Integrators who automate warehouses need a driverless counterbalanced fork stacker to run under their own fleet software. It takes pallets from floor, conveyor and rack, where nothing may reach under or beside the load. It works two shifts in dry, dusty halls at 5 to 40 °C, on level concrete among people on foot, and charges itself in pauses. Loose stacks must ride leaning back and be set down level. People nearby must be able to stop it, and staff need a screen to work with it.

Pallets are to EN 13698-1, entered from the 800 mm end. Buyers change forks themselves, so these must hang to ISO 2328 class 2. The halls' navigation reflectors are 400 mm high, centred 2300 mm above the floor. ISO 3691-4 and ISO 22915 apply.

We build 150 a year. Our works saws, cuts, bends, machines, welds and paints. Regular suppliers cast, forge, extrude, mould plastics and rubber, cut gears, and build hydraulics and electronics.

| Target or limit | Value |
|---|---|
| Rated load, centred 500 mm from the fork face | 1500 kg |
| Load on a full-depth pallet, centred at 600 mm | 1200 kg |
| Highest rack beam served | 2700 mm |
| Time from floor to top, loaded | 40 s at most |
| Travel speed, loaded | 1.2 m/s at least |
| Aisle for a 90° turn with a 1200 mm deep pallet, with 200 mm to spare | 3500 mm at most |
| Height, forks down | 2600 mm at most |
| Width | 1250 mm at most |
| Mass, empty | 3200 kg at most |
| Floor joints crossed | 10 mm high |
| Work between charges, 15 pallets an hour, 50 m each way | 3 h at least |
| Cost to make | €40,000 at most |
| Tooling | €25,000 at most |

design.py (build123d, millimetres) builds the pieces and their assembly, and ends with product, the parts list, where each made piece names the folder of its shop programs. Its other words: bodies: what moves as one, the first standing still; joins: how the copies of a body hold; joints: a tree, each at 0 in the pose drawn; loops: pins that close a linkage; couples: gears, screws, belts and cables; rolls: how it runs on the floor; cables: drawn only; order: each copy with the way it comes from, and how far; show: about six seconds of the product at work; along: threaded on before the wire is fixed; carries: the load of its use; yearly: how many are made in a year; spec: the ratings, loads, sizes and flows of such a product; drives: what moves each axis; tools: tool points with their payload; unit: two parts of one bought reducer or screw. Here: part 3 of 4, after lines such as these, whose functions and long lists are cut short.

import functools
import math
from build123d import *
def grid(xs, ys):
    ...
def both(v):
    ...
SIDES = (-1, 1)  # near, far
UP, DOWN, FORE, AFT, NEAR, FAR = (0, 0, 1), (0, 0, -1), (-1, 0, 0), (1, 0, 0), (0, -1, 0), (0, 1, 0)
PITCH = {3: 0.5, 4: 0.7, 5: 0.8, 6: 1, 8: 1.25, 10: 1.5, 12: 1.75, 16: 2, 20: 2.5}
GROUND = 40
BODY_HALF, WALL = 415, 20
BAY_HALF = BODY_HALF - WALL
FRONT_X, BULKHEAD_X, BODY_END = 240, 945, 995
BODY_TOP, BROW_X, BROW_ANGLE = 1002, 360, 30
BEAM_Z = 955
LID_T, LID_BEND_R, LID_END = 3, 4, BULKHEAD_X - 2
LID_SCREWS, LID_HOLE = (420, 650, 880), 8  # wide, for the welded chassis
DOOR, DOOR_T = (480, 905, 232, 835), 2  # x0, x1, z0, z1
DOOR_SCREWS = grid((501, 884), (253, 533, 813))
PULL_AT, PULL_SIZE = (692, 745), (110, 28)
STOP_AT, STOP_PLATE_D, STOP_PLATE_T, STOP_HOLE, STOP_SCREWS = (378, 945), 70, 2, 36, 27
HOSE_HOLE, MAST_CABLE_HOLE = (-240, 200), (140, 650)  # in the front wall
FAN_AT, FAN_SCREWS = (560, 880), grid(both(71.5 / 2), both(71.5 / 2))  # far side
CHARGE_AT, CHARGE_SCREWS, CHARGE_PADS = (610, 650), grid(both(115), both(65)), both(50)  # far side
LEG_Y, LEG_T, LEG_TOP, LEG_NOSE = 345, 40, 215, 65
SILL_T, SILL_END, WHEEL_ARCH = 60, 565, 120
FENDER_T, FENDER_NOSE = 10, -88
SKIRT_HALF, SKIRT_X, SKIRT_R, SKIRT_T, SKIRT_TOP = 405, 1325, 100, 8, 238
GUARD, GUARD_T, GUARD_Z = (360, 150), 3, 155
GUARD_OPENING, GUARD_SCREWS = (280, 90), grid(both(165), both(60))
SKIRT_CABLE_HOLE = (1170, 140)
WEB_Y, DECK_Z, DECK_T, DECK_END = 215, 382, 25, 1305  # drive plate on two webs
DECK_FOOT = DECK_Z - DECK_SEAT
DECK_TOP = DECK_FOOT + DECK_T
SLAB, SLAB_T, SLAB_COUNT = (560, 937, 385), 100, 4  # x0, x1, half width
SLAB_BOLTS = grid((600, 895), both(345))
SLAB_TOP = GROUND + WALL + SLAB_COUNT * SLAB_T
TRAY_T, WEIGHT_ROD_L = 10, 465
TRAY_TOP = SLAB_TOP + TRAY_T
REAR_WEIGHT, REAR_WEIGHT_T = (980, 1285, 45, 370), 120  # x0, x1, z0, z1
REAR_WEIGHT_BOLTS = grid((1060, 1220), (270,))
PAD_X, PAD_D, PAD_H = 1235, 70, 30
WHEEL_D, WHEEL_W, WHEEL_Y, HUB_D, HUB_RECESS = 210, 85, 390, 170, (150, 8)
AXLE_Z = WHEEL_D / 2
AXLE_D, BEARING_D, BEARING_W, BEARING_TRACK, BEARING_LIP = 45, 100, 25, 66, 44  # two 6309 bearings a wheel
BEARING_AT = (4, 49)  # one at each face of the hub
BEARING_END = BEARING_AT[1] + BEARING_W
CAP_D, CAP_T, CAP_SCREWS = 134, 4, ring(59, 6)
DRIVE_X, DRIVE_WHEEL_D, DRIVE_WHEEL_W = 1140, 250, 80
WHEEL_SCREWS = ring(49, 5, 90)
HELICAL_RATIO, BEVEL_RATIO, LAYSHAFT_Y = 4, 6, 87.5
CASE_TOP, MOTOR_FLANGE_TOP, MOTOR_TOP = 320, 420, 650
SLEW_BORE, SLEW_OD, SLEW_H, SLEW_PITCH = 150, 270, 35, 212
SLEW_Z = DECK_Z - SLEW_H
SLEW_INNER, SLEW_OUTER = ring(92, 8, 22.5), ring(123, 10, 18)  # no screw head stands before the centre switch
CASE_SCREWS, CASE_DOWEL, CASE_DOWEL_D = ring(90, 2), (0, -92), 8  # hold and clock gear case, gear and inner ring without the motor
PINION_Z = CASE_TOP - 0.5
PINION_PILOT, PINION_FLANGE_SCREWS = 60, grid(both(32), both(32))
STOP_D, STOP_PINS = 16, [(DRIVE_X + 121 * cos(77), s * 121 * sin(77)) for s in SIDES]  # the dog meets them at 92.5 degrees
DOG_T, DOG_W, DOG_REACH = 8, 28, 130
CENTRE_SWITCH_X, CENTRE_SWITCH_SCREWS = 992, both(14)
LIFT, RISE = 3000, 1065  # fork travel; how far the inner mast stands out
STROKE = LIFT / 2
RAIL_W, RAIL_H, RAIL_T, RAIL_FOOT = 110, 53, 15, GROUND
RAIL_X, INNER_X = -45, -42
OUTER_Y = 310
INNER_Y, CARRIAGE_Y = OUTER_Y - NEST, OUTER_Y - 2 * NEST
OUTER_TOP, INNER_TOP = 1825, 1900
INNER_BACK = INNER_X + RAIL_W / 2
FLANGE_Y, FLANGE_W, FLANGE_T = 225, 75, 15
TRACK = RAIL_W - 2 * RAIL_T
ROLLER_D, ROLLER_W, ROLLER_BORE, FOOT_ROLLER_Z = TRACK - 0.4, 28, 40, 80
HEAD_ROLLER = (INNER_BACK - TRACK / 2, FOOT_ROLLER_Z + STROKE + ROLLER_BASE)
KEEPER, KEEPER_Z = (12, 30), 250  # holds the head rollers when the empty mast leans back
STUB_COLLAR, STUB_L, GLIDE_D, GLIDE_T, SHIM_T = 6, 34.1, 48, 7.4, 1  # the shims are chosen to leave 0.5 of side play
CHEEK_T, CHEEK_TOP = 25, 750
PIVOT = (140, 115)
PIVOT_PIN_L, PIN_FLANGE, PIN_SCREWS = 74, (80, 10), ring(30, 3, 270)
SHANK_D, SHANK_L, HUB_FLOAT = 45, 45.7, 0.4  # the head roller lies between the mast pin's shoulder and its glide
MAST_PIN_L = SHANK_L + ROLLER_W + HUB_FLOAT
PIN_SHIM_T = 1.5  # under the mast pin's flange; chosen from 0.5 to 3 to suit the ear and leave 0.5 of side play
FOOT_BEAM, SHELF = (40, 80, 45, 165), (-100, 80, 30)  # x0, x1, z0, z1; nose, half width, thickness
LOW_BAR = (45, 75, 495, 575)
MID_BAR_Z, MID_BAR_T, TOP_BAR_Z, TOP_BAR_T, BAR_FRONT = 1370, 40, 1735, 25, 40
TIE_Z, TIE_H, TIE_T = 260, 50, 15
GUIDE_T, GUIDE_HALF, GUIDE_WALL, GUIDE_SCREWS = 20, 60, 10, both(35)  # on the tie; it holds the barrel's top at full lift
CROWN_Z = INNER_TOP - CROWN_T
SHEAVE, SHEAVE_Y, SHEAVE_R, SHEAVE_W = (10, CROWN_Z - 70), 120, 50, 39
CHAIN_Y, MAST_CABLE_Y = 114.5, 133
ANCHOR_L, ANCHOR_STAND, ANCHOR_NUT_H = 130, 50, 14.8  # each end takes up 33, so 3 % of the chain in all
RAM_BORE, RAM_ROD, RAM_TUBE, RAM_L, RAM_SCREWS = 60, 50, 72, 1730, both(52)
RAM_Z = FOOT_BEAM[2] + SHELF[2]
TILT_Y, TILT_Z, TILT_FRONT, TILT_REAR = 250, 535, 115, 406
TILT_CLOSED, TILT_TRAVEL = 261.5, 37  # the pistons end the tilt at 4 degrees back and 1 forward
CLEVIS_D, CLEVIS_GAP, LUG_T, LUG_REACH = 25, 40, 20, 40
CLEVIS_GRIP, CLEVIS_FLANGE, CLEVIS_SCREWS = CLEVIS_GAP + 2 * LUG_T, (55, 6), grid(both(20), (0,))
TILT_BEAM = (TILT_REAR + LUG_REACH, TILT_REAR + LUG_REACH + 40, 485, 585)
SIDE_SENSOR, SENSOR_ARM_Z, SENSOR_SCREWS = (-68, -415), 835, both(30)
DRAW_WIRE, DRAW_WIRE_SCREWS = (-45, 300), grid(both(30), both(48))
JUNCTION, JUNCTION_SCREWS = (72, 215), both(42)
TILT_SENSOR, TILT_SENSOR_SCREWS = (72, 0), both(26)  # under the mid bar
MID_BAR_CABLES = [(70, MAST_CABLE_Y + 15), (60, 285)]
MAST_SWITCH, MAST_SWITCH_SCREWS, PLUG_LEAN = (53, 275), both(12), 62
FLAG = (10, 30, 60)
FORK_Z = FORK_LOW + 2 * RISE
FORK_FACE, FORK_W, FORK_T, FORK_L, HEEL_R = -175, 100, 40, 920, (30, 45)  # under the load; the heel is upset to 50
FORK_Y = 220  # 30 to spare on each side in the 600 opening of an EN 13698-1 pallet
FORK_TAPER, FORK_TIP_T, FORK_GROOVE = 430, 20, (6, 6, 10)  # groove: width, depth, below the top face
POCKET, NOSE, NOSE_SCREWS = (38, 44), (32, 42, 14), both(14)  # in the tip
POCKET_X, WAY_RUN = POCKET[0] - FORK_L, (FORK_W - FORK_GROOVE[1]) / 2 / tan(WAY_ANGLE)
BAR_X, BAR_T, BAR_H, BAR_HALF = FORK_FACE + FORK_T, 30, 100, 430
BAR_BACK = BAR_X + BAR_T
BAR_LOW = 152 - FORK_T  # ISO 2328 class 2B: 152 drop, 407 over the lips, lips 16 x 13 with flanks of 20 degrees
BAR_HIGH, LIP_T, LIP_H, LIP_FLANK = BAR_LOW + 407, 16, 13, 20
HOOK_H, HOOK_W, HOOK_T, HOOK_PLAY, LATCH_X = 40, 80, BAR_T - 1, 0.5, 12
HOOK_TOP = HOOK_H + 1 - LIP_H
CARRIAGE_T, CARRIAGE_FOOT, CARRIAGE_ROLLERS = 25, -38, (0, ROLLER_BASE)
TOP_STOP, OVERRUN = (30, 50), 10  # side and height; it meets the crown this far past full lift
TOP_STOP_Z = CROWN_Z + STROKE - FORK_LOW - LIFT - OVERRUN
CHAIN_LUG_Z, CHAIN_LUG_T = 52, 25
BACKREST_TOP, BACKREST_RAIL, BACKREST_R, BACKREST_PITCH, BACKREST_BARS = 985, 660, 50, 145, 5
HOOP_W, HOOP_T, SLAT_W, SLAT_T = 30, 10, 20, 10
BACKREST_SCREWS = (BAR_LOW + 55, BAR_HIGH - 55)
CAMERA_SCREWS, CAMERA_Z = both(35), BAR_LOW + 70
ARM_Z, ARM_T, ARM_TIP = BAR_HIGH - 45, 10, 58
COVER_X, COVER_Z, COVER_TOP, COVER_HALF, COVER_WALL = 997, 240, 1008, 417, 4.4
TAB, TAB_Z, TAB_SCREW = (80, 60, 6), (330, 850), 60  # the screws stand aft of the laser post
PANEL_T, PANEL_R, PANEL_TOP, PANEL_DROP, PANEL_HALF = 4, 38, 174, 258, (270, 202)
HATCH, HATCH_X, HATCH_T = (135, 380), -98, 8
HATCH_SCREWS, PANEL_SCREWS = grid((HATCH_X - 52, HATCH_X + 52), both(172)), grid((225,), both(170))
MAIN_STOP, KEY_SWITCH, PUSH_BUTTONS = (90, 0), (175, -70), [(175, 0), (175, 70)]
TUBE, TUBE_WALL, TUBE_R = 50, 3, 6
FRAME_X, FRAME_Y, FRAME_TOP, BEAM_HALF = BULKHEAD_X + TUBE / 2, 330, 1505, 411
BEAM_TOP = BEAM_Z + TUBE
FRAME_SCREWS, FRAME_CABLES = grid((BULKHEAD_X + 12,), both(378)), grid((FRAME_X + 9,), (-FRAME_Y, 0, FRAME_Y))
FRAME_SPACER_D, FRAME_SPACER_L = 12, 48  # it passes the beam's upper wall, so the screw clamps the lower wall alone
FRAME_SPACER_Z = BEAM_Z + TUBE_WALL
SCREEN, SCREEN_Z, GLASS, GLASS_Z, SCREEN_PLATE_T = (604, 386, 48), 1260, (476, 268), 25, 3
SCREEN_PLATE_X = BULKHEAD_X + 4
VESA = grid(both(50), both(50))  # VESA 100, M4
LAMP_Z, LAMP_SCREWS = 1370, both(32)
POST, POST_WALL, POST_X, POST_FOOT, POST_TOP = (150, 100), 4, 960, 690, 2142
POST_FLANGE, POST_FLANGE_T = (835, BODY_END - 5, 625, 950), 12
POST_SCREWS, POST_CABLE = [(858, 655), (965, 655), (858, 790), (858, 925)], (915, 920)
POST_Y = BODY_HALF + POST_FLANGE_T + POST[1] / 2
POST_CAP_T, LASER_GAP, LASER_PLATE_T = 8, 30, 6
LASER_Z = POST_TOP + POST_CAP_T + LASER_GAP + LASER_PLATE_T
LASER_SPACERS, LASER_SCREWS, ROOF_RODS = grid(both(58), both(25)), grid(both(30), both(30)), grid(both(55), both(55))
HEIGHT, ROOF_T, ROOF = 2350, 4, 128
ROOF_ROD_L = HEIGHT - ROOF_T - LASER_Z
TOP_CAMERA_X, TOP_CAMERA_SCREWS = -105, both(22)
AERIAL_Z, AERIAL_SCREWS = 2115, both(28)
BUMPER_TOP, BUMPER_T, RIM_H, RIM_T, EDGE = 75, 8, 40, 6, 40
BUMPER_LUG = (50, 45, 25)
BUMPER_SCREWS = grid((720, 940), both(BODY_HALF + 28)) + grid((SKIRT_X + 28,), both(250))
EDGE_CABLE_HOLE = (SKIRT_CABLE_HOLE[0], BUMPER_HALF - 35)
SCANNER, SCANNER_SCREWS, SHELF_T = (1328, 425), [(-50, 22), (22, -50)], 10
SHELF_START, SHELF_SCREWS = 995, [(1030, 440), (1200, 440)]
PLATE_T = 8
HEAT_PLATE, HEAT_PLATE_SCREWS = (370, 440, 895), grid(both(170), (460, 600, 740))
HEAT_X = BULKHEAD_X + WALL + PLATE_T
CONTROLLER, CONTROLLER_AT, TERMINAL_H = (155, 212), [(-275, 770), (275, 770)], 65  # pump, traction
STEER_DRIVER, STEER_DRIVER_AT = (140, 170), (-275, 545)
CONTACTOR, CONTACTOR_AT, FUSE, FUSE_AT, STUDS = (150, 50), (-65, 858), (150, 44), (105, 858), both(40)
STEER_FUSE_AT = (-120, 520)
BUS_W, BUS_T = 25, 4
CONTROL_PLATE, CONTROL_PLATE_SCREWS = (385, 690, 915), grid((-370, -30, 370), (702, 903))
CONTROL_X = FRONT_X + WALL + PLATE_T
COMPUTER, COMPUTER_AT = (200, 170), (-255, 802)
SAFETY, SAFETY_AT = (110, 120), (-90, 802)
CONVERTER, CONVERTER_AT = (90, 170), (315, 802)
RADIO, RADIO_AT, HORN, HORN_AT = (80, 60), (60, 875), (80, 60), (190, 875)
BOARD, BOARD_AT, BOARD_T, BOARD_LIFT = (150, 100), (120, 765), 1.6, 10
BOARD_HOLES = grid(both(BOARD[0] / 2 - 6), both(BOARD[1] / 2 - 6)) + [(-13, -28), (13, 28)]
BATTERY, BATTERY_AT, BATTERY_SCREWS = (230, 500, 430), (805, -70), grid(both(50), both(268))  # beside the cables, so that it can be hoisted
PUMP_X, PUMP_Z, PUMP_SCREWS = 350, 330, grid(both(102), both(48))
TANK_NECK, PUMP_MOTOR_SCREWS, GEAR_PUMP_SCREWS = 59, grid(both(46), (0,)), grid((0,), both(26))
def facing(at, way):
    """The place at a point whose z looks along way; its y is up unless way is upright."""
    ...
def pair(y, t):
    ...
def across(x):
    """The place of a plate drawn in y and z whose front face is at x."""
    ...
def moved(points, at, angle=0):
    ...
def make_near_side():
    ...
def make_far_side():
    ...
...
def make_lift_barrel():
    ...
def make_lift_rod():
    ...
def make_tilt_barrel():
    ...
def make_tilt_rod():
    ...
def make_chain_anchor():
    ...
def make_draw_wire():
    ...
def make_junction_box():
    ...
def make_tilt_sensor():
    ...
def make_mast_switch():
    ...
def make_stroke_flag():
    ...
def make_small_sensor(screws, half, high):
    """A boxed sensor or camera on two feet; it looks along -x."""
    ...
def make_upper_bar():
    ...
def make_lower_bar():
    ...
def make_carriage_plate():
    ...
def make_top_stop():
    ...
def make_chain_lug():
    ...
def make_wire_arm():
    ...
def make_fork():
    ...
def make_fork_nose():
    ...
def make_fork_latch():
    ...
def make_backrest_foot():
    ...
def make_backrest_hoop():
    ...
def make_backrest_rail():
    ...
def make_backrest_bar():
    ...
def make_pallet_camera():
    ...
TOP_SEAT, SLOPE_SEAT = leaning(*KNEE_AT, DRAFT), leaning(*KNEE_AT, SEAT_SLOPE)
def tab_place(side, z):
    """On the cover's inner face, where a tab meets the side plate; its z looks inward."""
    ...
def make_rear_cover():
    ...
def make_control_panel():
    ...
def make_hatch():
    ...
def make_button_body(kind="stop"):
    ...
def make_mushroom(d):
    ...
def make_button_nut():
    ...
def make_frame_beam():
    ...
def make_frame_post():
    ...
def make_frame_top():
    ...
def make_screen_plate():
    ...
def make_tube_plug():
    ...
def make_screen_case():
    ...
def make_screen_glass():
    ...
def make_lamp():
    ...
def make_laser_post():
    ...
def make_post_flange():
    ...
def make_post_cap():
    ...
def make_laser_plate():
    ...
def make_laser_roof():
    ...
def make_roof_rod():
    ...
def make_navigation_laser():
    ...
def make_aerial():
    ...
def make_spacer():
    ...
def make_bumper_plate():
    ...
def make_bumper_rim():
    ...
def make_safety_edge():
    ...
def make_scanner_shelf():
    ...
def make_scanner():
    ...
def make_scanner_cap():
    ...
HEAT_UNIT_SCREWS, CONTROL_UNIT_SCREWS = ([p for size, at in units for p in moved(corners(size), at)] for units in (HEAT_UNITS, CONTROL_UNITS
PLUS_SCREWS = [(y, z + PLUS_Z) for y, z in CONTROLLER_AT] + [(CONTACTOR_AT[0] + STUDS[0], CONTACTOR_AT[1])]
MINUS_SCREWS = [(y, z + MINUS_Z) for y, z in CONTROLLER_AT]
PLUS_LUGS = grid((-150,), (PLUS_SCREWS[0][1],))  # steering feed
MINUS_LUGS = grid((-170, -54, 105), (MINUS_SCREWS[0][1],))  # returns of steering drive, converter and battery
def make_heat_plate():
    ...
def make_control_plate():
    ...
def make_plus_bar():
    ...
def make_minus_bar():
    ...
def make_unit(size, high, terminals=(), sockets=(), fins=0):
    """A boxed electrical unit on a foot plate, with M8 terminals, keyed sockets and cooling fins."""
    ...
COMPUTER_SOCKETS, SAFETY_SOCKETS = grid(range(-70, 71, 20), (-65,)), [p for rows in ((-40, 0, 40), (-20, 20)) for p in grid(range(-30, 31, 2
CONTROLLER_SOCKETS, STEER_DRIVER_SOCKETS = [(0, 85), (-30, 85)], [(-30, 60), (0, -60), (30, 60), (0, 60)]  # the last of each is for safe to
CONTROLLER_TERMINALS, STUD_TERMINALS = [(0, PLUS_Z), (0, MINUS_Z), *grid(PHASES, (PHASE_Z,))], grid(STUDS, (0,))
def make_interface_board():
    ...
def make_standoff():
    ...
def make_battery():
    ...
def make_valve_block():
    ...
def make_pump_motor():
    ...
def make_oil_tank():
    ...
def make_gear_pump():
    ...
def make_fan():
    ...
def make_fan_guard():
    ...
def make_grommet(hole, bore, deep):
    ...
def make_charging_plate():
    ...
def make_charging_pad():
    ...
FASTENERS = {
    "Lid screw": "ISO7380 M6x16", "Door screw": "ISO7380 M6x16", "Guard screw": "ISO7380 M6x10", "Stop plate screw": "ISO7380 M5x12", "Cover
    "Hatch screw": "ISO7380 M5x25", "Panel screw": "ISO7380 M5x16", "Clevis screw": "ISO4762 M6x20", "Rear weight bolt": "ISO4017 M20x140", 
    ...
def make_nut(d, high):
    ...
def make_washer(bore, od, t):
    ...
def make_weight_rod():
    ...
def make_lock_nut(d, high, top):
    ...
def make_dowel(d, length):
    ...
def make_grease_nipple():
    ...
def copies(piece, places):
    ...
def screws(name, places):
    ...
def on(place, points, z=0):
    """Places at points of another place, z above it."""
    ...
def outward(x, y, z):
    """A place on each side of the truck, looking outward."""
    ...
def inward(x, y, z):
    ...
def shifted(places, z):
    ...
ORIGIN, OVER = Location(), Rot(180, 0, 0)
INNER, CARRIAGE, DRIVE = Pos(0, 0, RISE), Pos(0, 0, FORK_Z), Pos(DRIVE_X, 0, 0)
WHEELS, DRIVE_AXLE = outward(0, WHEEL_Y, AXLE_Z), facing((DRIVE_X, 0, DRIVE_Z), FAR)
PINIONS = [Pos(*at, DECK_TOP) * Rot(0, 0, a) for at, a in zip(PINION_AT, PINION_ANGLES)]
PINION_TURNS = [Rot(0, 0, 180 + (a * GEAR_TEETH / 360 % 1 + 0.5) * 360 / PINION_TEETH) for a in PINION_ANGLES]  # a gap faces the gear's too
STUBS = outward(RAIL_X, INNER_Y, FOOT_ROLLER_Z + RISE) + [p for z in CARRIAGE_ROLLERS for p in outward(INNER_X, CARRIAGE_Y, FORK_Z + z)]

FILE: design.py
PINS = outward(PIVOT[0], OUTER_Y, PIVOT[1]) + inward(HEAD_ROLLER[0], OUTER_Y + CHEEK_T, HEAD_ROLLER[1])
ROLLERS = shifted(STUBS, STUB_COLLAR) + shifted(PINS[2:], SHANK_L)
GLIDES = shifted(STUBS, STUB_L + SHIM_T)
WHEEL_BEARINGS = [p * Pos(0, 0, z) for p in WHEELS for z in BEARING_AT]
CLEVISES = inward(TILT_REAR, TILT_Y + CLEVIS_GRIP / 2, TILT_Z) + outward(TILT_FRONT, TILT_Y - CLEVIS_GRIP / 2, TILT_Z) + \
    [p * Rot(0, 0, -90) for p in outward(SHEAVE[0], SHEAVE_Y - CLEVIS_GRIP / 2, SHEAVE[1] + RISE)]
LUGS = [[p * Pos(0, 0, z) for z in (0, LUG_T + CLEVIS_GAP)] for p in CLEVISES]
ANCHORS = [Pos(x, y, z + ANCHOR_STAND) for x, z in ((SHEAVE[0] + SHEAVE_R, MID_BAR_Z + MID_BAR_T), (SHEAVE[0] - SHEAVE_R, FORK_Z + CHAIN_LUG_Z + CHAIN_LUG_T)) for y in both(CHAIN_Y)]
ANCHOR_NUTS = [[p * Pos(0, 0, -ANCHOR_STAND - z) for z in (0, t + ANCHOR_NUT_H)] for p, t in zip(ANCHORS, (MID_BAR_T, MID_BAR_T, CHAIN_LUG_T, CHAIN_LUG_T))]
TILTS = [Pos(TILT_REAR, y, TILT_Z) * Rot(0, 0, 180) for y in both(TILT_Y)]
FORKS = [Pos(FORK_FACE, y, FORK_Z) for y in both(FORK_Y)]
NOSES = [p * Pos(POCKET_X, 0, -FORK_TIP_T / 2) for p in FORKS]
LID, INCLINOMETER = Pos(BROW_X, 0, BODY_TOP), Pos(*TILT_SENSOR, MID_BAR_Z) * OVER
STOP_PLATES = outward(STOP_AT[0], BODY_HALF, STOP_AT[1])
PANEL_BUTTONS = on(Location(SLOPE_SEAT), [MAIN_STOP, KEY_SWITCH, *PUSH_BUTTONS], PANEL_T)
PANEL_NUTS = [p * OVER for p in on(Location(TOP_SEAT), HATCH_SCREWS, -COVER_WALL) + on(Location(SLOPE_SEAT), PANEL_SCREWS, -COVER_WALL)]
TABS = [tab_place(s, z) for s in SIDES for z in TAB_Z]
SCANNERS = [Pos(SCANNER[0], s * SCANNER[1], BUMPER_TOP + SHELF_T) * Rot(0, 0, 45 * (s - 1)) for s in SIDES]
LAMPS = outward(FRAME_X, FRAME_Y + TUBE / 2, LAMP_Z)
LASER, AERIAL = Pos(POST_X, POST_Y, LASER_Z), facing((POST_X - POST[0] / 2, POST_Y, AERIAL_Z), FORE)
HEAT, CONTROL, PUMP = across(HEAT_X), across(CONTROL_X), Pos(PUMP_X, 0, PUMP_Z)
FAN, CHARGE = facing((FAN_AT[0], BAY_HALF, FAN_AT[1]), NEAR), facing((CHARGE_AT[0], BODY_HALF, CHARGE_AT[1]), FAR)
FAN_GUARD = facing((FAN_AT[0], BODY_HALF, FAN_AT[1]), FAR)
WIRE_UNIT, JUNCTION_BOX = facing((DRAW_WIRE[0], OUTER_Y + CHEEK_T, DRAW_WIRE[1]), FAR), Pos(*JUNCTION, MID_BAR_Z) * OVER
CAMERA, DISPLAY = facing((BAR_BACK, 0, FORK_Z + CAMERA_Z), AFT), facing((SCREEN_PLATE_X + SCREEN_PLATE_T, 0, SCREEN_Z), AFT)
SENSORS = [Pos(*SIDE_SENSOR, SENSOR_ARM_Z + PLATE_T), LASER * Pos(TOP_CAMERA_X, 0, 0)]
SWITCHES = [Pos(CENTRE_SWITCH_X, 0, DECK_TOP), Pos(*MAST_SWITCH, TOP_BAR_Z + TOP_BAR_T)]

if __name__ == "__main__":
    assembly = Compound(children=[
        Pos(0, 0, GROUND) * make_floor(),  # Floor
        across(FRONT_X) * make_front_wall(),  # Front wall
        across(BULKHEAD_X) * make_bulkhead(),  # Bulkhead
        across(BULKHEAD_X) * make_edge_strip(),  # Edge strip
        pair(BAY_HALF, WALL)[0] * make_near_side(),  # Near side
        pair(BAY_HALF, WALL)[1] * make_far_side(),  # Far side
        *copies(make_leg(), pair(LEG_Y, LEG_T)),  # Leg
        *copies(make_sill(), pair(BODY_HALF, SILL_T)),  # Sill
        *copies(make_fender(), [Pos(0, 0, LEG_TOP + FENDER_T / 2) * turn for turn in (OVER, ORIGIN)]),  # Fender
        bar_place(TILT_BEAM) * make_tilt_beam(),  # Tilt beam
        *copies(make_tilt_lug(), [p * Rot(0, 0, a) for lugs, a in zip(LUGS, (0, 180, 0, 180)) for p in lugs]),  # Tilt lug
        *copies(make_web(), pair(WEB_Y, WALL)),  # Web
        Pos(0, 0, DECK_FOOT) * make_drive_plate(),  # Drive plate
        Pos(0, 0, GROUND) * make_skirt(),  # Skirt
        *copies(make_cover_tab(), TABS),  # Cover tab
        *copies(make_bumper_lug(), [Pos(x, y, BUMPER_TOP - BUMPER_T - BUMPER_LUG[2]) * Rot(0, 0, 0 if x > SKIRT_X else math.copysign(90, y)) for x, y in BUMPER_SCREWS]),  # Bumper lug
        *copies(make_counterweight(), [Pos(0, 0, GROUND + WALL + k * SLAB_T) for k in range(SLAB_COUNT)]),  # Counterweight
        Pos(0, 0, SLAB_TOP) * make_battery_tray(),  # Battery tray
        *copies(make_weight_rod(), on(ORIGIN, SLAB_BOLTS, GROUND + WEIGHT_ROD_L)),  # Weight rod
        *copies(make_nut(20, 18), on(ORIGIN, SLAB_BOLTS, TRAY_TOP)),  # Weight nut
        *copies(make_rear_weight(), pair(WEB_Y + WALL, REAR_WEIGHT_T)),  # Rear weight
        *screws("Rear weight bolt", [p for x, z in REAR_WEIGHT_BOLTS for p in outward(x, WEB_Y + WALL + REAR_WEIGHT_T, z)]),  # Rear weight bolt
        *copies(make_tip_pad(), on(Pos(0, 0, REAR_WEIGHT[2]) * OVER, grid((PAD_X,), both(WEB_Y + WALL + REAR_WEIGHT_T / 2)))),  # Tip pad
        *screws("Pad screw", on(Pos(0, 0, REAR_WEIGHT[2]) * OVER, grid((PAD_X,), both(WEB_Y + WALL + REAR_WEIGHT_T / 2)), 15)),  # Pad screw
        LID * make_lid(),  # Lid
        *copies(make_pull(LID_T), [LID * p for p in lid_pull_places()]),  # Lid pull
        *screws("Lid screw", on(ORIGIN, grid(LID_SCREWS, both(BODY_HALF - WALL / 2)), BODY_TOP + LID_T)),  # Lid screw
        pair(BODY_HALF, DOOR_T)[0] * make_door(),  # Door
        pair(BODY_HALF, DOOR_T)[0] * Pos(*PULL_AT, DOOR_T) * make_pull(DOOR_T),  # Door pull
        *screws("Door screw", on(pair(BODY_HALF, DOOR_T)[0], DOOR_SCREWS, DOOR_T)),  # Door screw
        facing((SKIRT_X, 0, GUARD_Z), AFT) * make_wheel_guard(),  # Wheel guard
        *screws("Guard screw", on(facing((SKIRT_X, 0, GUARD_Z), AFT), GUARD_SCREWS, GUARD_T)),  # Guard screw

        *copies(make_axle(), outward(0, LEG_Y, AXLE_Z)),  # Axle
        *copies(make_axle_spacer(), outward(0, LEG_Y + LEG_T, AXLE_Z)),  # Axle spacer
        *copies(make_wheel_hub(), WHEELS),  # Wheel hub
        *copies(make_tyre(HUB_D + 0.06, WHEEL_D, WHEEL_W), WHEELS),  # Load tyre
        *copies(make_inner_ring(AXLE_D, BEARING_TRACK, BEARING_W), WHEEL_BEARINGS),  # Wheel bearing inner
        *copies(make_wheel_bearing_outer(), WHEEL_BEARINGS),  # Wheel bearing outer
        *copies(make_bearing_spacer(), shifted(WHEELS, BEARING_AT[0] + BEARING_W)),  # Bearing spacer
        *copies(make_bearing_cap(), shifted(WHEELS, WHEEL_W - HUB_RECESS[1])),  # Bearing cap
        *screws("Cap screw", [p for w in WHEELS for p in on(w, CAP_SCREWS, WHEEL_W - HUB_RECESS[1] + CAP_T)]),  # Cap screw
        *copies(make_axle_washer(), shifted(WHEELS, BEARING_END)),  # Axle washer
        *screws("Axle bolt", shifted(WHEELS, BEARING_END + 6)),  # Axle bolt

        DRIVE * make_gear_case(),  # Gear case
        DRIVE * make_input_pinion(),  # Input pinion
        DRIVE * Pos(0, LAYSHAFT_Y, 0) * make_layshaft(),  # Layshaft
        DRIVE_AXLE * make_output_shaft(),  # Output shaft
        *copies(make_case_bearing(40, 80, 20), [DRIVE_AXLE * Pos(0, 0, y) for y in (46, 110)]),  # Output bearing
        *copies(make_case_bearing(25, 52, 16), [DRIVE * Pos(0, LAYSHAFT_Y, z) for z in (210, 250)]),  # Layshaft bearing
        DRIVE_AXLE * make_drive_rim(),  # Drive rim
        DRIVE_AXLE * Pos(0, 0, -DRIVE_WHEEL_W / 2) * make_tyre(200, DRIVE_WHEEL_D, DRIVE_WHEEL_W),  # Drive tyre
        *screws("Wheel screw", [p * OVER for p in on(DRIVE_AXLE, WHEEL_SCREWS, 11)]),  # Wheel screw
        DRIVE * Pos(0, 0, CASE_TOP) * make_steering_gear(),  # Steering gear
        DRIVE * Pos(0, 0, SLEW_Z) * make_slewing_inner(),  # Slewing inner
        DRIVE * Pos(0, 0, SLEW_Z) * make_slewing_outer(),  # Slewing outer
        DRIVE * Pos(*CASE_DOWEL, CASE_TOP - 15) * make_dowel(CASE_DOWEL_D, 24),  # Case dowel
        *screws("Case screw", on(DRIVE, CASE_SCREWS, DECK_Z - 9)),  # Case screw
        *screws("Slewing screw", on(DRIVE, SLEW_OUTER, DECK_TOP)),  # Slewing screw
        DRIVE * make_traction_housing(),  # Traction housing
        DRIVE * make_traction_stator(),  # Traction stator
        DRIVE * make_traction_rotor(),  # Traction rotor
        DRIVE * Pos(0, 0, 380) * make_case_bearing(30, 62, 16),  # Drive end bearing
        DRIVE * Pos(0, 0, 632) * make_case_bearing(25, 52, 15),  # Brake end bearing
        DRIVE * make_brake(),  # Brake
        DRIVE * make_motor_encoder(),  # Motor encoder
        DRIVE * Pos(0, 0, MOTOR_FLANGE_TOP) * make_steering_dog(),  # Steering dog
        *screws("Motor screw", [DRIVE * Pos(*p, MOTOR_FLANGE_TOP + DOG_T * (p in SLEW_INNER[3:5])) for p in SLEW_INNER]),  # Motor screw
        *copies(make_dowel(STOP_D, 45), on(ORIGIN, STOP_PINS, DECK_Z + 3)),  # Steering stop
        PINIONS[0] * make_pinion_carrier(True),  # Steering motor
        PINIONS[0] * PINION_TURNS[0] * make_pinion_shaft(),  # Steering shaft
        PINIONS[1] * make_pinion_carrier(False),  # Steering encoder
        PINIONS[1] * PINION_TURNS[1] * make_pinion_shaft(),  # Encoder shaft
        *copies(make_pinion(), [p * t * Pos(0, 0, PINION_Z - DECK_TOP) for p, t in zip(PINIONS, PINION_TURNS)]),  # Pinion
        *copies(make_washer(8.4, 24, 2), shifted(PINIONS, PINION_Z - DECK_TOP - 2)),  # Pinion washer
        *screws("Pinion screw", [p * OVER for p in shifted(PINIONS, PINION_Z - DECK_TOP - 2)]),  # Pinion screw
        *screws("Flange screw", [q for p in PINIONS for q in on(p, PINION_FLANGE_SCREWS, 10)]),  # Flange screw
        SWITCHES[0] * make_centre_switch(),  # Centre switch
        SWITCHES[1] * make_mast_switch(),  # Mast switch
        *screws("Switch screw", [q for p, ys in zip(SWITCHES, (CENTRE_SWITCH_SCREWS, MAST_SWITCH_SCREWS)) for q in on(p, grid((0,), ys), 26)]),  # Switch screw

        *copies(make_outer_rail(), [Pos(RAIL_X, s * OUTER_Y, RAIL_FOOT) * Rot(0, 0, 90 + 90 * s) for s in SIDES]),  # Outer rail
        *copies(make_cheek(), pair(OUTER_Y, CHEEK_T)),  # Cheek
        *copies(make_ear(), pair(OUTER_Y, CHEEK_T)),  # Ear
        bar_place(FOOT_BEAM) * make_foot_beam(),  # Foot beam
        bar_place(LOW_BAR) * make_low_bar(),  # Low bar
        Pos(0, 0, MID_BAR_Z) * make_mid_bar(),  # Mid bar
        Pos(0, 0, TOP_BAR_Z) * make_top_bar(),  # Top bar
        Pos(0, 0, FOOT_BEAM[2]) * make_shelf(),  # Shelf
        Pos(0, 0, SENSOR_ARM_Z) * make_sensor_arm(),  # Sensor arm
        *copies(make_pivot_bush(), outward(PIVOT[0], LEG_Y, PIVOT[1])),  # Pivot bush

        *copies(make_washer(ROLLER_BORE, 50, SHIM_T), shifted(PINS[:2], CHEEK_T + 0.1)),  # Pivot shim
        *copies(make_pivot_pin(), PINS[:2]),  # Pivot pin
        *copies(make_grease_nipple(), [p * OVER for p in shifted(PINS[:2], -PIN_FLANGE[1])]),  # Grease nipple
        *copies(make_mast_pin(), PINS[2:]),  # Mast pin
        *screws("Pin screw", [q * OVER for p in PINS for q in on(p, PIN_SCREWS, -PIN_FLANGE[1])]),  # Pin screw
        *copies(make_pin_shim(), shifted(PINS[2:], -PIN_SHIM_T)),  # Pin shim
        *copies(make_tilt_barrel(), TILTS),  # Tilt barrel
        *copies(make_tilt_rod(), [p * Pos(TILT_REAR - TILT_FRONT - TILT_CLOSED, 0, 0) for p in TILTS]),  # Tilt rod
        *copies(make_clevis_pin(), CLEVISES),  # Clevis pin
        *screws("Clevis screw", [q * OVER for p in CLEVISES for q in on(p, CLEVIS_SCREWS, -CLEVIS_FLANGE[1])]),  # Clevis screw
        Pos(RAIL_X, 0, RAM_Z) * make_lift_barrel(),  # Lift barrel
        INNER * Pos(RAIL_X, 0, RAM_Z) * make_lift_rod(),  # Lift rod
        *screws("Cylinder screw", on(ORIGIN, grid((RAIL_X,), RAM_SCREWS), RAM_Z + 15)),  # Cylinder screw
        *screws("Rod bolt", [INNER * Pos(RAIL_X, 0, INNER_TOP)]),  # Rod bolt

        INNER * Pos(INNER_X, -INNER_Y, RAIL_FOOT) * make_near_inner_rail(),  # Near inner rail
        INNER * Pos(INNER_X, INNER_Y, RAIL_FOOT) * Rot(0, 0, 180) * make_far_inner_rail(),  # Far inner rail
        *copies(make_running_flange(), on(INNER, grid((INNER_BACK,), both(FLANGE_Y + FLANGE_W / 2)), RAIL_FOOT)),  # Running flange
        *copies(make_keeper_strip(), on(INNER, grid((INNER_BACK - TRACK,), both(INNER_Y + KEEPER[1] / 2)), KEEPER_Z)),  # Keeper strip
        INNER * bar_place((INNER_BACK, INNER_BACK + TIE_T, TIE_Z, TIE_Z + TIE_H)) * make_mast_tie(),  # Mast tie
        INNER * Pos(RAIL_X, 0, TIE_Z + (TIE_H - GUIDE_T) / 2) * make_cylinder_guide(),  # Cylinder guide
        *screws("Guide screw", on(INNER * across(INNER_BACK + TIE_T), grid(GUIDE_SCREWS, (TIE_Z + TIE_H / 2,)))),  # Guide screw
        INNER * Pos(INNER_BACK + FLANGE_T, MAST_SWITCH[1], TOP_BAR_Z + TOP_BAR_T - STROKE - FLAG[2] / 2) * make_stroke_flag(),  # Stroke flag
        INNER * across(INNER_BACK) * make_mast_head(),  # Mast head
        INNER * Pos(0, 0, CROWN_Z) * make_crown(),  # Crown
        *copies(make_sheave_lug(), LUGS[4] + LUGS[5]),  # Sheave lug
        *copies(make_inner_ring(CLEVIS_D, 40, SHEAVE_W), shifted(CLEVISES[4:], (CLEVIS_GRIP - SHEAVE_W) / 2)),  # Sheave hub
        *copies(make_sheave(), shifted(CLEVISES[4:], (CLEVIS_GRIP - SHEAVE_W) / 2)),  # Sheave
        *copies(make_stub(), STUBS),  # Stub
        *copies(make_inner_ring(ROLLER_BORE, 54, ROLLER_W), ROLLERS),  # Roller hub
        *copies(make_roller(), ROLLERS),  # Roller
        *copies(make_glide_shim(), shifted(GLIDES, -SHIM_T)),  # Glide shim
        *copies(make_glide(), GLIDES),  # Glide
        *screws("Glide screw", shifted(GLIDES, GLIDE_T - 0.98)),  # Glide screw
        *copies(make_head_glide(), shifted(PINS[2:], MAST_PIN_L)),  # Head glide
        *copies(make_chain_anchor(), ANCHORS),  # Chain anchor
        *copies(make_nut(16, ANCHOR_NUT_H), sum(ANCHOR_NUTS, [])),  # Anchor nut
        *copies(make_lock_nut(16, ANCHOR_NUT_H, 19.6), [lower * OVER for upper, lower in ANCHOR_NUTS]),  # Anchor lock nut
        WIRE_UNIT * make_draw_wire(),  # Height encoder
        JUNCTION_BOX * make_junction_box(),  # Junction box
        CAMERA * make_pallet_camera(),  # Pallet camera
        INCLINOMETER * make_tilt_sensor(),  # Tilt sensor
        *screws("Mast unit screw", on(WIRE_UNIT, DRAW_WIRE_SCREWS, 4) + on(JUNCTION_BOX, grid((0,), JUNCTION_SCREWS), 4) + on(CAMERA, grid(CAMERA_SCREWS, (0,)), 4)
                + on(INCLINOMETER, grid((0,), TILT_SENSOR_SCREWS), 4)),  # Mast unit screw
        SENSORS[0] * make_small_sensor(SENSOR_SCREWS, 24, 50),  # Side sensor
        SENSORS[1] * make_small_sensor(TOP_CAMERA_SCREWS, 20, 36),  # Top camera
        AERIAL * make_aerial(),  # Aerial
        *screws("Sensor screw", on(SENSORS[0], grid((0,), SENSOR_SCREWS), 4) + on(SENSORS[1], grid((0,), TOP_CAMERA_SCREWS), 4) + on(AERIAL, grid(AERIAL_SCREWS, (0,)), 4)),  # Sensor screw

        CARRIAGE * Pos(BAR_X, 0, BAR_HIGH) * make_upper_bar(),  # Upper bar
        CARRIAGE * Pos(BAR_X, 0, BAR_LOW) * OVER * make_lower_bar(),  # Lower bar
        *copies(make_carriage_plate(), [CARRIAGE * p for p in pair(CARRIAGE_Y - CARRIAGE_T, CARRIAGE_T)]),  # Carriage plate
        *copies(make_chain_lug(), [CARRIAGE * Pos(SHEAVE[0] - SHEAVE_R, s * CHAIN_Y, CHAIN_LUG_Z) * Rot(0, 0, 90 - 90 * s) for s in SIDES]),  # Chain lug
        *copies(make_top_stop(), on(CARRIAGE, grid((BAR_BACK + 5 + TOP_STOP[0] / 2,), both(CARRIAGE_Y - CARRIAGE_T - TOP_STOP[0] / 2)), TOP_STOP_Z)),  # Top stop
        CARRIAGE * Pos(0, 0, ARM_Z) * make_wire_arm(),  # Wire arm
        *copies(make_fork(), FORKS),  # Fork
        *copies(make_fork_latch(), [p * Pos(FORK_T + LATCH_X, 0, BAR_HIGH) for p in FORKS]),  # Fork latch
        *copies(make_fork_nose(), NOSES),  # Fork nose
        *screws("Nose screw", [p * facing((-8, y, 0), FORE) for p in NOSES for y in NOSE_SCREWS]),  # Nose screw
        *copies(make_backrest_foot(), [CARRIAGE * p for p in pair(BAR_HALF, HOOP_T)]),  # Backrest foot
        CARRIAGE * across(FORK_FACE) * make_backrest_hoop(),  # Backrest hoop
        CARRIAGE * bar_place((FORK_FACE, FORK_FACE + HOOP_W, BACKREST_RAIL, BACKREST_RAIL + HOOP_T)) * make_backrest_rail(),  # Backrest rail
        *copies(make_backrest_bar(), [CARRIAGE * Pos(FORK_FACE + HOOP_W / 2, (k - BACKREST_BARS // 2) * BACKREST_PITCH, (BACKREST_TOP + BACKREST_RAIL) / 2) for k in range(BACKREST_BARS)]),  # Backrest bar
        *screws("Backrest bolt", [p for z in BACKREST_SCREWS for p in outward(BAR_X + BAR_T / 2, BAR_HALF + HOOP_T, FORK_Z + z)]),  # Backrest bolt

        ORIGIN * make_rear_cover(),  # Rear cover
        *copies(make_washer(6.4, 10, COVER_WALL), [p * Pos(TAB_SCREW, 0, 0) * OVER for p in TABS]),  # Cover spacer
        *copies(make_washer(6.4, 18, 1.6), [p * Pos(TAB_SCREW, 0, -COVER_WALL) * OVER for p in TABS]),  # Cover washer
        *screws("Cover screw", [p * Pos(TAB_SCREW, 0, -COVER_WALL - 1.6) * OVER for p in TABS]),  # Cover screw
        Location(TOP_SEAT) * make_control_panel(),  # Control panel
        Location(TOP_SEAT) * Pos(0, 0, PANEL_T) * make_hatch(),  # Hatch
        *screws("Hatch screw", on(Location(TOP_SEAT), HATCH_SCREWS, PANEL_T + HATCH_T)),  # Hatch screw
        *screws("Panel screw", on(Location(SLOPE_SEAT), PANEL_SCREWS, PANEL_T)),  # Panel screw
        *copies(make_washer(5.3, 15, 1), PANEL_NUTS),  # Panel washer
        *copies(make_lock_nut(5, 4.7, 6.2), shifted(PANEL_NUTS, 1)),  # Panel nut
        PANEL_BUTTONS[0] * make_button_body(),  # Main stop body
        PANEL_BUTTONS[0] * make_mushroom(60),  # Main stop head
        PANEL_BUTTONS[1] * make_button_body("key"),  # Key switch
        *copies(make_button_body("push"), PANEL_BUTTONS[2:]),  # Push button
        *copies(make_stop_plate(), STOP_PLATES),  # Stop plate
        *screws("Stop plate screw", [q for p in STOP_PLATES for q in on(p, grid(both(STOP_SCREWS), (0,)), STOP_PLATE_T)]),  # Stop plate screw
        *copies(make_button_body(), shifted(STOP_PLATES, STOP_PLATE_T)),  # Side stop body
        *copies(make_mushroom(40), shifted(STOP_PLATES, STOP_PLATE_T)),  # Side stop head
        *copies(make_button_nut(), shifted(PANEL_BUTTONS, -PANEL_T - 6) + shifted(STOP_PLATES, -6)),  # Button nut

        facing((FRAME_X, 0, BEAM_Z + TUBE / 2), NEAR) * make_frame_beam(),  # Frame beam
        *copies(make_frame_post(), [Pos(FRAME_X, s * FRAME_Y, BEAM_TOP) * Rot(0, 0, 90 - 90 * s) for s in SIDES]),  # Frame post
        facing((FRAME_X, 0, FRAME_TOP - TUBE / 2), NEAR) * make_frame_top(),  # Frame top
        DISPLAY * Pos(0, 0, -SCREEN_PLATE_T) * make_screen_plate(),  # Screen plate
        *copies(make_tube_plug(), outward(FRAME_X, BEAM_HALF, BEAM_Z + TUBE / 2)),  # Tube plug
        *copies(make_washer(8.4, FRAME_SPACER_D, FRAME_SPACER_L), on(ORIGIN, FRAME_SCREWS, FRAME_SPACER_Z)),  # Frame spacer
        *copies(make_grommet(16, 11, TUBE), on(Pos(0, 0, BEAM_Z) * OVER, FRAME_CABLES) + on(ORIGIN, MID_BAR_CABLES, MID_BAR_Z + MID_BAR_T)),  # Cable sleeve
        *copies(make_grommet(16, 11, 8), [LASER * Pos(TOP_CAMERA_X + 34, 0, 0), Pos(*EDGE_CABLE_HOLE, BUMPER_TOP)]),  # Small grommet
        *copies(make_grommet(24, 20, SKIRT_T), outward(SKIRT_CABLE_HOLE[0], SKIRT_HALF, SKIRT_CABLE_HOLE[1]) + [facing((POST_CABLE[0], POST_Y - POST[1] / 2, POST_CABLE[1]), NEAR)]),  # Grommet
        *copies(make_grommet(36, 26, WALL), [facing((FRONT_X, *at), FORE) for at in (HOSE_HOLE, MAST_CABLE_HOLE)]),  # Large grommet
        *screws("Frame screw", on(ORIGIN, FRAME_SCREWS, FRAME_SPACER_Z + FRAME_SPACER_L)),  # Frame screw
        DISPLAY * make_screen_case(),  # Screen case
        DISPLAY * make_screen_glass(),  # Screen glass
        *screws("Screen screw", [p * OVER for p in on(DISPLAY, VESA, -SCREEN_PLATE_T)]),  # Screen screw
        *copies(make_lamp(), LAMPS),  # Lamp
        *screws("Lamp screw", [q for p in LAMPS for q in on(p, grid((0,), LAMP_SCREWS), 10)]),  # Lamp screw

        Pos(POST_X, POST_Y, POST_FOOT) * make_laser_post(),  # Laser post
        pair(BODY_HALF, POST_FLANGE_T)[1] * make_post_flange(),  # Post flange
        Pos(POST_X, POST_Y, POST_TOP) * make_post_cap(),  # Post cap
        *screws("Post screw", [facing((x, BODY_HALF + POST_FLANGE_T, z), FAR) for x, z in POST_SCREWS]),  # Post screw
        *copies(make_spacer(), on(LASER, LASER_SPACERS, -LASER_PLATE_T - LASER_GAP)),  # Laser spacer
        LASER * Pos(0, 0, -LASER_PLATE_T) * make_laser_plate(),  # Laser plate
        *screws("Spacer screw", on(LASER, LASER_SPACERS)),  # Spacer screw
        LASER * make_navigation_laser(),  # Navigation laser
        *screws("Laser screw", [p * OVER for p in on(LASER, LASER_SCREWS, -LASER_PLATE_T)]),  # Laser screw
        *copies(make_roof_rod(), on(LASER, ROOF_RODS)),  # Roof rod
        LASER * Pos(0, 0, ROOF_ROD_L) * make_laser_roof(),  # Laser roof
        *screws("Roof screw", [p * OVER for p in on(LASER, ROOF_RODS, -LASER_PLATE_T)] + on(LASER, ROOF_RODS, ROOF_ROD_L + ROOF_T)),  # Roof screw

        Pos(0, 0, BUMPER_TOP - BUMPER_T) * make_bumper_plate(),  # Bumper plate
        Pos(0, 0, BUMPER_TOP - BUMPER_T - RIM_H) * make_bumper_rim(),  # Bumper rim
        Pos(0, 0, BUMPER_TOP - BUMPER_T - RIM_H) * make_safety_edge(),  # Safety edge
        *screws("Bumper screw", on(ORIGIN, BUMPER_SCREWS, BUMPER_TOP)),  # Bumper screw
        *copies(make_scanner_shelf(), [Pos(0, 0, BUMPER_TOP + SHELF_T / 2) * turn for turn in (OVER, ORIGIN)]),  # Scanner shelf
        *screws("Shelf screw", on(ORIGIN, [(x, s * y) for s in SIDES for x, y in SHELF_SCREWS], BUMPER_TOP + SHELF_T)),  # Shelf screw
        *copies(make_scanner(), SCANNERS),  # Scanner
        *copies(make_scanner_cap(), SCANNERS),  # Scanner cap
        *screws("Scanner screw", [q for p in SCANNERS for q in on(p, SCANNER_SCREWS, 4)]),  # Scanner screw

        across(HEAT_X - PLATE_T) * make_heat_plate(),  # Heat plate
        across(CONTROL_X - PLATE_T) * make_control_plate(),  # Control plate
        *screws("Plate screw", on(HEAT, HEAT_PLATE_SCREWS) + on(CONTROL, CONTROL_PLATE_SCREWS)),  # Plate screw
        *copies(make_unit(CONTROLLER, 52, CONTROLLER_TERMINALS, CONTROLLER_SOCKETS), on(HEAT, CONTROLLER_AT)),  # Motor controller
        HEAT * Pos(*STEER_DRIVER_AT) * make_unit(STEER_DRIVER, 45, sockets=STEER_DRIVER_SOCKETS),  # Steering controller
        HEAT * Pos(*CONTACTOR_AT) * make_unit(CONTACTOR, 55, STUD_TERMINALS),  # Contactor
        HEAT * Pos(*FUSE_AT) * make_unit(FUSE, 45, STUD_TERMINALS),  # Main fuse
        HEAT * Pos(*STEER_FUSE_AT) * make_unit(FUSE, 45, STUD_TERMINALS),  # Steering fuse
        HEAT * Pos(0, 0, TERMINAL_H) * make_plus_bar(),  # Plus bar
        HEAT * Pos(0, 0, TERMINAL_H) * make_minus_bar(),  # Minus bar
        *screws("Terminal screw", on(HEAT, PLUS_SCREWS + MINUS_SCREWS, TERMINAL_H + BUS_T)),  # Terminal screw
        *screws("Lug bolt", [p * OVER for p in on(HEAT, PLUS_LUGS + MINUS_LUGS, TERMINAL_H)]),  # Lug bolt
        *copies(make_nut(8, 6.8), on(HEAT, PLUS_LUGS + MINUS_LUGS, TERMINAL_H + BUS_T)),  # Lug nut
        CONTROL * Pos(*COMPUTER_AT) * make_unit(COMPUTER, 55, sockets=COMPUTER_SOCKETS, fins=12),  # Computer
        CONTROL * Pos(*SAFETY_AT) * make_unit(SAFETY, 80, sockets=SAFETY_SOCKETS),  # Safety controller
        CONTROL * Pos(*CONVERTER_AT) * make_unit(CONVERTER, 40, sockets=grid(both(14), (-65,)), fins=5),  # Converter
        CONTROL * Pos(*RADIO_AT) * make_unit(RADIO, 30, sockets=grid(both(12), (0,))),  # Radio
        CONTROL * Pos(*HORN_AT) * make_unit(HORN, 40, sockets=[(0, 0)]),  # Horn
        *screws("Unit screw", on(HEAT, HEAT_UNIT_SCREWS, 4) + on(CONTROL, CONTROL_UNIT_SCREWS, 4)),  # Unit screw
        *copies(make_standoff(), on(CONTROL, moved(BOARD_HOLES, BOARD_AT))),  # Standoff
        CONTROL * Pos(*BOARD_AT, BOARD_LIFT) * make_interface_board(),  # Interface board
        *screws("Board screw", on(CONTROL, moved(BOARD_HOLES, BOARD_AT), BOARD_LIFT + BOARD_T)),  # Board screw
        Pos(*BATTERY_AT, TRAY_TOP) * make_battery(),  # Battery
        *screws("Battery screw", on(Pos(*BATTERY_AT, TRAY_TOP), BATTERY_SCREWS, 4)),  # Battery screw
        PUMP * make_valve_block(),  # Valve block
        PUMP * make_pump_motor(),  # Pump motor
        PUMP * make_oil_tank(),  # Oil tank
        PUMP * make_gear_pump(),  # Gear pump
        *screws("Pump motor screw", [p * OVER for p in on(PUMP, PUMP_MOTOR_SCREWS, -56)]),  # Pump motor screw
        *screws("Gear pump screw", [p * OVER for p in on(PUMP, GEAR_PUMP_SCREWS, -120)]),  # Gear pump screw
        *screws("Tank screw", outward(PUMP_X, TANK_NECK + 3, PUMP_Z - 48)),  # Tank screw
        *screws("Pump screw", on(across(FRONT_X + WALL), moved(PUMP_SCREWS, (0, PUMP_Z)), 6)),  # Pump screw
        FAN * make_fan(),  # Fan
        *screws("Fan screw", on(FAN, FAN_SCREWS, 27)),  # Fan screw
        *copies(make_fan_guard(), [FAN_GUARD, FAN * Pos(0, 0, 25)]),  # Fan guard
        *screws("Fan guard screw", on(FAN_GUARD, FAN_SCREWS, 2)),  # Fan guard screw
        CHARGE * make_charging_plate(),  # Charging plate
        *copies(make_charging_pad(), on(CHARGE, grid(CHARGE_PADS, (0,)))),  # Charging pad
        *screws("Charging screw", on(CHARGE, CHARGE_SCREWS, 12)),  # Charging screw
    ])


# ---------------------------------------------------------------- pieces
S235, S355, C45, BLACK, WHITE = "mild steel S235", "structural steel S355", "steel C45", "black paint", "white paint"


def made(material, finish, names):
    return {name: {"folder": name.lower().replace(" ", "_"), "material": material, "finish": finish} for name in names.split(", ")}


def bought(what, *parts):
    """The pieces of one bought unit, each as (name, material, finish, grams, threads...)."""
    return {name: {"bought": what, "material": material, "finish": finish, "grams": grams, **({"threads": sum(threads, [])} if threads else {})}
            for name, material, finish, grams, *threads in parts}


def threaded(d, z0, z1, points=((0, 0),), male=False, pitch=None):
    return [{"male": male, "d": d, "pitch": pitch or PITCH[d], "from": [x, y, z0], "to": [x, y, z1]} for x, y in points]


BUTTON_THREAD, ALLOY, DARK, GREY = threaded(22, 0, -15, male=True, pitch=1.5), "aluminium", "black plastic", "dark grey paint"
PIECES = {
    **made(S235, BLACK, "Floor, Front wall, Bulkhead, Near side, Far side, Sill, Fender, Web, Skirt, Cover tab, Bumper lug, Counterweight, Battery tray, Rear weight, Lid, Door, "
                        "Sensor arm, Wire arm, Stroke flag, Backrest rail, Backrest bar, Laser post, Post flange, Post cap, Laser plate, Laser roof, "
                        "Bumper plate, Bumper rim, Scanner shelf, Stop plate"),
    **made(S355, BLACK, "Leg, Tilt beam, Tilt lug, Drive plate, Outer rail, Cheek, Ear, Foot beam, Low bar, Mid bar, Top bar, Shelf, Near inner rail, Far inner rail, Running flange, "
                        "Keeper strip, Mast tie, Mast head, Crown, Sheave lug, Stub, Upper bar, Lower bar, Carriage plate, Chain lug, Top stop, Backrest foot, Backrest hoop, Wheel hub"),
    **made(S235, WHITE, "Frame beam, Frame post, Frame top, Screen plate"),
    **made(S235, "zinc steel", "Steering dog, Axle washer, Axle spacer, Bearing spacer, Pin shim, Glide shim"),
    **made(C45, "blackened steel", "Axle, Bearing cap, Pivot pin, Mast pin, Clevis pin, Tip pad"),
    **made("alloy steel 42CrMo4", "blackened steel", "Steering gear, Pinion"),  # bought quenched and tempered
    **made(S235, "#3f9a4a paint", "Wheel guard"),
    **made("phosphor bronze", "bronze", "Pivot bush"),
    **made("acetal (POM)", DARK, "Glide, Head glide, Cylinder guide"),
    **made("ABS", "white plastic", "Rear cover"),
    **made("ABS", DARK, "Control panel, Hatch"),
    **made("aluminium 5052-H32", ALLOY, "Heat plate, Control plate"),
    **made("stainless steel 303", "stainless steel", "Roof rod"),
    **made("copper", "tin", "Plus bar, Minus bar"),
    **made("FR4", "green plastic", "Interface board"),
    **{name: {"bought": standard} for name, standard in FASTENERS.items()},
    "Weight rod": {"bought": f"ROD M20x{WEIGHT_ROD_L}"}, "Weight nut": {"bought": "ISO4032 M20"},
    "Anchor nut": {"bought": "ISO4032 M16"}, "Anchor lock nut": {"bought": "ISO7040 M16"}, "Panel nut": {"bought": "ISO7040 M5"}, "Lug nut": {"bought": "ISO4032 M8"},
    **bought("forged fork arm ISO 2328 class 2B, 100 x 40 x 920, 1000 kg at 500, tempered and proof-tested to ISO 2330, with sensor pocket and cable way",
             ("Fork", "alloy steel 42CrMo4", BLACK, 44700, threaded(20, BAR_HIGH + HOOK_TOP, BAR_HIGH + 4, [(FORK_T + LATCH_X, 0)], pitch=1.5),
              [{"male": False, "d": 4, "pitch": PITCH[4], "from": [POCKET_X, y, -FORK_TIP_T / 2], "to": [POCKET_X + 11, y, -FORK_TIP_T / 2]} for y in NOSE_SCREWS])),
    **bought("spring-loaded fork latch pin M20 x 1.5, class 2", ("Fork latch", "steel", "zinc steel", 100, threaded(20, HOOK_TOP, 6, male=True, pitch=1.5))),
    **bought("hardened dowel pin 8 m6 x 24, ISO 8734", ("Case dowel", "hardened steel", "steel", 9)),
    **bought("hardened dowel pin 16 m6 x 45, ISO 8734", ("Steering stop", "hardened steel", "steel", 70)),
    **bought("grease nipple M6, DIN 71412 A, straight", ("Grease nipple", "steel", "zinc steel", 3, threaded(6, 0, -5.5, male=True))),
    **bought("shim ring 40 x 50 x 1, DIN 988", ("Pivot shim", "steel", "steel", 6)),
    **bought("large washer ISO 7093, 5.3 x 15 x 1", ("Panel washer", "steel", "zinc steel", 1)),
    **bought("large washer ISO 7093, 8.4 x 24 x 2", ("Pinion washer", "steel", "zinc steel", 6)),
    **bought("polyurethane tread 210 x 85, 2200 kg, bonded to the hub", ("Load tyre", "polyurethane", "#b98a4a plastic", 1900)),
    **bought("sealed ball bearing 6309-2RS, 45 x 100 x 25", ("Wheel bearing inner", "steel", "steel", 360), ("Wheel bearing outer", "steel", "steel", 480)),
    **bought("vertical helical-bevel gearbox 24:1, 700 N m, oil filled",
             ("Gear case", "cast iron", GREY, 24000, threaded(10, CASE_TOP, CASE_TOP - 24, SLEW_INNER), threaded(8, CASE_TOP, CASE_TOP - 22, CASE_SCREWS)),
             ("Input pinion", "steel", "steel", 500), ("Layshaft", "steel", "steel", 2900),
             ("Output shaft", "steel", "steel", 4000, threaded(12, 25, 41, WHEEL_SCREWS)), ("Output bearing", "steel", "steel", 420), ("Layshaft bearing", "steel", "steel", 150)),
    **bought("polyurethane drive wheel 250 x 80 on a steel rim, 1800 kg", ("Drive rim", "steel", GREY, 5200), ("Drive tyre", "polyurethane", "#b98a4a plastic", 1700)),
    **bought("sealed crossed-roller slewing bearing 150 x 270 x 35", ("Slewing inner", "steel", "steel", 4600), ("Slewing outer", "steel", "steel", 5400, threaded(10, SLEW_H, 0, SLEW_OUTER))),
    **bought("AC traction motor 24 V 4 kW 2750 rpm, with 25 N m spring brake and two-channel safety encoder",
             ("Traction housing", ALLOY, ALLOY, 7000), ("Traction stator", "steel", "copper", 13000), ("Traction rotor", "steel", "steel", 7500), ("Drive end bearing", "steel", "steel", 200),
             ("Brake end bearing", "steel", "steel", 130), ("Brake", "steel", "zinc steel", 5000), ("Motor encoder", ALLOY, DARK, 250)),
    **bought("servo motor 24 V 400 W 3000 rpm with planetary gearbox 64:1",
             ("Steering motor", "steel", GREY, 4600), ("Steering shaft", "steel", "steel", 300, threaded(8, PINION_Z - DECK_TOP + 0.5, PINION_Z - DECK_TOP + 22))),
    **bought("absolute safety encoder 24 V 2 W CANopen, on a bearing block",
             ("Steering encoder", ALLOY, ALLOY, 900), ("Encoder shaft", "steel", "steel", 300, threaded(8, PINION_Z - DECK_TOP + 0.5, PINION_Z - DECK_TOP + 22))),
    **bought("inductive proximity switch 24 V 0.3 W, flush, range 4 mm", ("Centre switch", "PBT", "#e07818 plastic", 60)),
    **bought("inductive proximity switch 24 V 0.5 W, flush, range 4 mm, with M12 plug", ("Mast switch", "PBT", DARK, 110)),
    **bought("double-acting hydraulic cylinder 50 / 30 x 37, 160 bar", ("Tilt barrel", "steel", BLACK, 3100), ("Tilt rod", "steel", "chrome", 1700)),
    **bought("single-acting hydraulic cylinder 60 / 50 x 1500, 160 bar, with hose-burst valve",
             ("Lift barrel", "steel", BLACK, 18500), ("Lift rod", "steel", "chrome", 27800, threaded(16, CROWN_Z - RAM_Z, CROWN_Z - RAM_Z - 32))),
    **bought("sealed chain sheave bearing 25 x 108 x 39 with cable groove", ("Sheave hub", "steel", "steel", 370), ("Sheave", "steel", "blackened steel", 1400)),
    **bought("sealed mast roller bearing 40 x 79.6 x 35, with cylindrical rollers", ("Roller hub", "steel", "steel", 320), ("Roller", "steel", "blackened steel", 620)),
    **bought("leaf chain anchor bolt M16 x 130 for BL534", ("Chain anchor", "steel", "blackened steel", 290, threaded(16, -2, -ANCHOR_L, male=True))),
    **bought("draw-wire safety encoder 3.5 m, 24 V 2 W CANopen Safety", ("Height encoder", ALLOY, BLACK, 900)),
    **bought("inclinometer 10 degrees each way, to 0.05 degrees, 24 V 1 W CANopen", ("Tilt sensor", ALLOY, BLACK, 110)),
    **bought("sensor junction box 24 V 4 A, M12 sockets", ("Junction box", "PA6", DARK, 180)),
    **bought("3D pallet camera 24 V 10 W", ("Pallet camera", ALLOY, BLACK, 450)),
    **bought("obstacle sensor 24 V 3 W", ("Side sensor", ALLOY, GREY, 220)),
    **bought("3D obstacle camera 24 V 5 W", ("Top camera", ALLOY, BLACK, 140)),
    **bought("wireless LAN puck aerial 2.4 / 5 GHz", ("Aerial", "ABS", DARK, 60)),
    **bought("fork-tip photocell 24 V 1 W in its guard", ("Fork nose", "steel", BLACK, 80)),
    **bought("snap-in door pull 110 x 28", ("Door pull", "ABS", DARK, 16)),
    **bought("snap-in pull 110 x 28 for 3 mm sheet", ("Lid pull", "ABS", DARK, 16)),
    **bought("emergency stop button 22 mm, 24 V 6 A, two channels, 60 mm head", ("Main stop body", "PA6", "yellow plastic", 45, BUTTON_THREAD), ("Main stop head", "PA6", "red plastic", 25)),
    **bought("emergency stop button 22 mm, 24 V 6 A, two channels, 40 mm head", ("Side stop body", "PA6", DARK, 45, BUTTON_THREAD), ("Side stop head", "PA6", "red plastic", 15)),
    **bought("key switch 22 mm, 24 V 16 A", ("Key switch", "zinc", "chrome", 70, BUTTON_THREAD)),
    **bought("push button 22 mm, 24 V 3 A", ("Push button", "PA6", "#2f8f4a plastic", 35, BUTTON_THREAD)),
    **bought("ring nut M22 x 1.5", ("Button nut", "PA6", DARK, 2, threaded(22, 0, 6, pitch=1.5))),
    **bought("ribbed plug for 50 x 50 tube", ("Tube plug", "LDPE", "white plastic", 14)),
    **bought("21.5 inch touch monitor 24 V 30 W, VESA 100", ("Screen case", ALLOY, WHITE, 6200, threaded(4, 0, 10, VESA)), ("Screen glass", "glass", "#35565c plastic", 950)),
    **bought("amber LED warning lamp 24 V 3 W", ("Lamp", "PC", "#f08a14 plastic", 90)),
    **bought("spacer sleeve 6.4 x 12 x 30", ("Laser spacer", ALLOY, BLACK, 7)),

    **bought("navigation laser scanner 360 degrees, 24 V 20 W", ("Navigation laser", ALLOY, BLACK, 1900, threaded(5, 0, 12, LASER_SCREWS))),
    **bought("rubber safety edge 40 x 48, 24 V, 8k2 end resistor", ("Safety edge", "rubber EPDM", "black rubber", 2600)),
    **bought("safety laser scanner 270 degrees, 24 V 5 W", ("Scanner", ALLOY, DARK, 520), ("Scanner cap", "PC", GREY, 40)),
    **bought("AC motor controller 24 V 350 A, CANopen, with safe torque off", ("Motor controller", ALLOY, DARK, 2200, threaded(8, TERMINAL_H, TERMINAL_H - 16, CONTROLLER_TERMINALS))),
    **bought("servo drive 24 V 60 A, CANopen, with safe torque off", ("Steering controller", ALLOY, DARK, 900)),
    **bought("line contactor 24 V 400 A, coil 12 W, with mirror contact", ("Contactor", "PA6", DARK, 750, threaded(8, TERMINAL_H, TERMINAL_H - 16, STUD_TERMINALS))),
    **bought("fuse 32 V 300 A in its holder, with a 16 A control fuse", ("Main fuse", "PA6", DARK, 260, threaded(8, TERMINAL_H, TERMINAL_H - 16, STUD_TERMINALS))),
    **bought("fuse 32 V 60 A in its holder", ("Steering fuse", "PA6", DARK, 240, threaded(8, TERMINAL_H, TERMINAL_H - 16, STUD_TERMINALS))),
    **bought("fanless navigation computer 24 V 40 W", ("Computer", ALLOY, GREY, 2100)),
    **bought("safety controller 24 V 8 W with speed and position monitor", ("Safety controller", "PC", "yellow plastic", 600)),
    **bought("isolated DC converter 24 V to 24 V 300 W", ("Converter", ALLOY, ALLOY, 800)),
    **bought("wireless LAN client 24 V 5 W", ("Radio", ALLOY, GREY, 180)),
    **bought("warning horn 24 V 5 W", ("Horn", "ABS", DARK, 120)),
    **bought("hexagon standoff M3 x 10", ("Standoff", "brass", "brass", 2, threaded(3, 0, -6, male=True), threaded(3, BOARD_LIFT, BOARD_LIFT - 6))),
    **bought("LiFePO4 battery 24 V 200 Ah, 400 A, with protection, thermistors, charge switch and CAN", ("Battery", "steel", GREY, 70000)),
    **bought("hydraulic manifold 160 bar with check, relief, lift, tilt and load-holding valves, pressure-compensated proportional lowering valve 0 to 12 l/min, "
             "pressure sensor and four coils 24 V 20 W",
             ("Valve block", ALLOY, ALLOY, 6500, threaded(8, -56, -36, GEAR_PUMP_SCREWS),
              [{"male": False, "d": 6, "pitch": 1, "from": [0, s * TANK_NECK, -48], "to": [0, s * (TANK_NECK - 14), -48]} for s in SIDES])),
    **bought("AC pump motor 24 V 3 kW 2800 rpm", ("Pump motor", "steel", BLACK, 21000, threaded(8, 40, 58, PUMP_MOTOR_SCREWS))),
    **bought("gear pump 3.3 cm3, 160 bar, with suction strainer", ("Gear pump", ALLOY, ALLOY, 1200)),
    **bought("power-pack oil tank 12 l with filler neck, breather and dipstick, holding 10.5 l", ("Oil tank", "PP", "white plastic", 10300)),
    **bought("large washer ISO 7093, 6.4 x 18 x 1.6", ("Cover washer", "steel", "zinc steel", 3)),
    **bought("spacer sleeve 6.4 x 10 x 4.4", ("Cover spacer", "steel", "zinc steel", 2)),
    **bought("spacer sleeve 8.4 x 12 x 48", ("Frame spacer", "steel", "zinc steel", 22)),
    **bought("push-in rubber grommet for a 16 hole", ("Small grommet", "rubber EPDM", "black rubber", 1)),
    **bought("rubber sleeve grommet for a 16 hole, 50 long", ("Cable sleeve", "rubber EPDM", "black rubber", 7)),
    **bought("self-adhesive rubber edge guard 20 x 3", ("Edge strip", "rubber EPDM", "black rubber", 25)),
    **bought("push-in rubber grommet for a 24 hole", ("Grommet", "rubber EPDM", "black rubber", 2)),
    **bought("push-in rubber grommet for a 36 hole", ("Large grommet", "rubber EPDM", "black rubber", 13)),
    **bought("finger guard 80 x 80", ("Fan guard", "PA6", DARK, 9)),
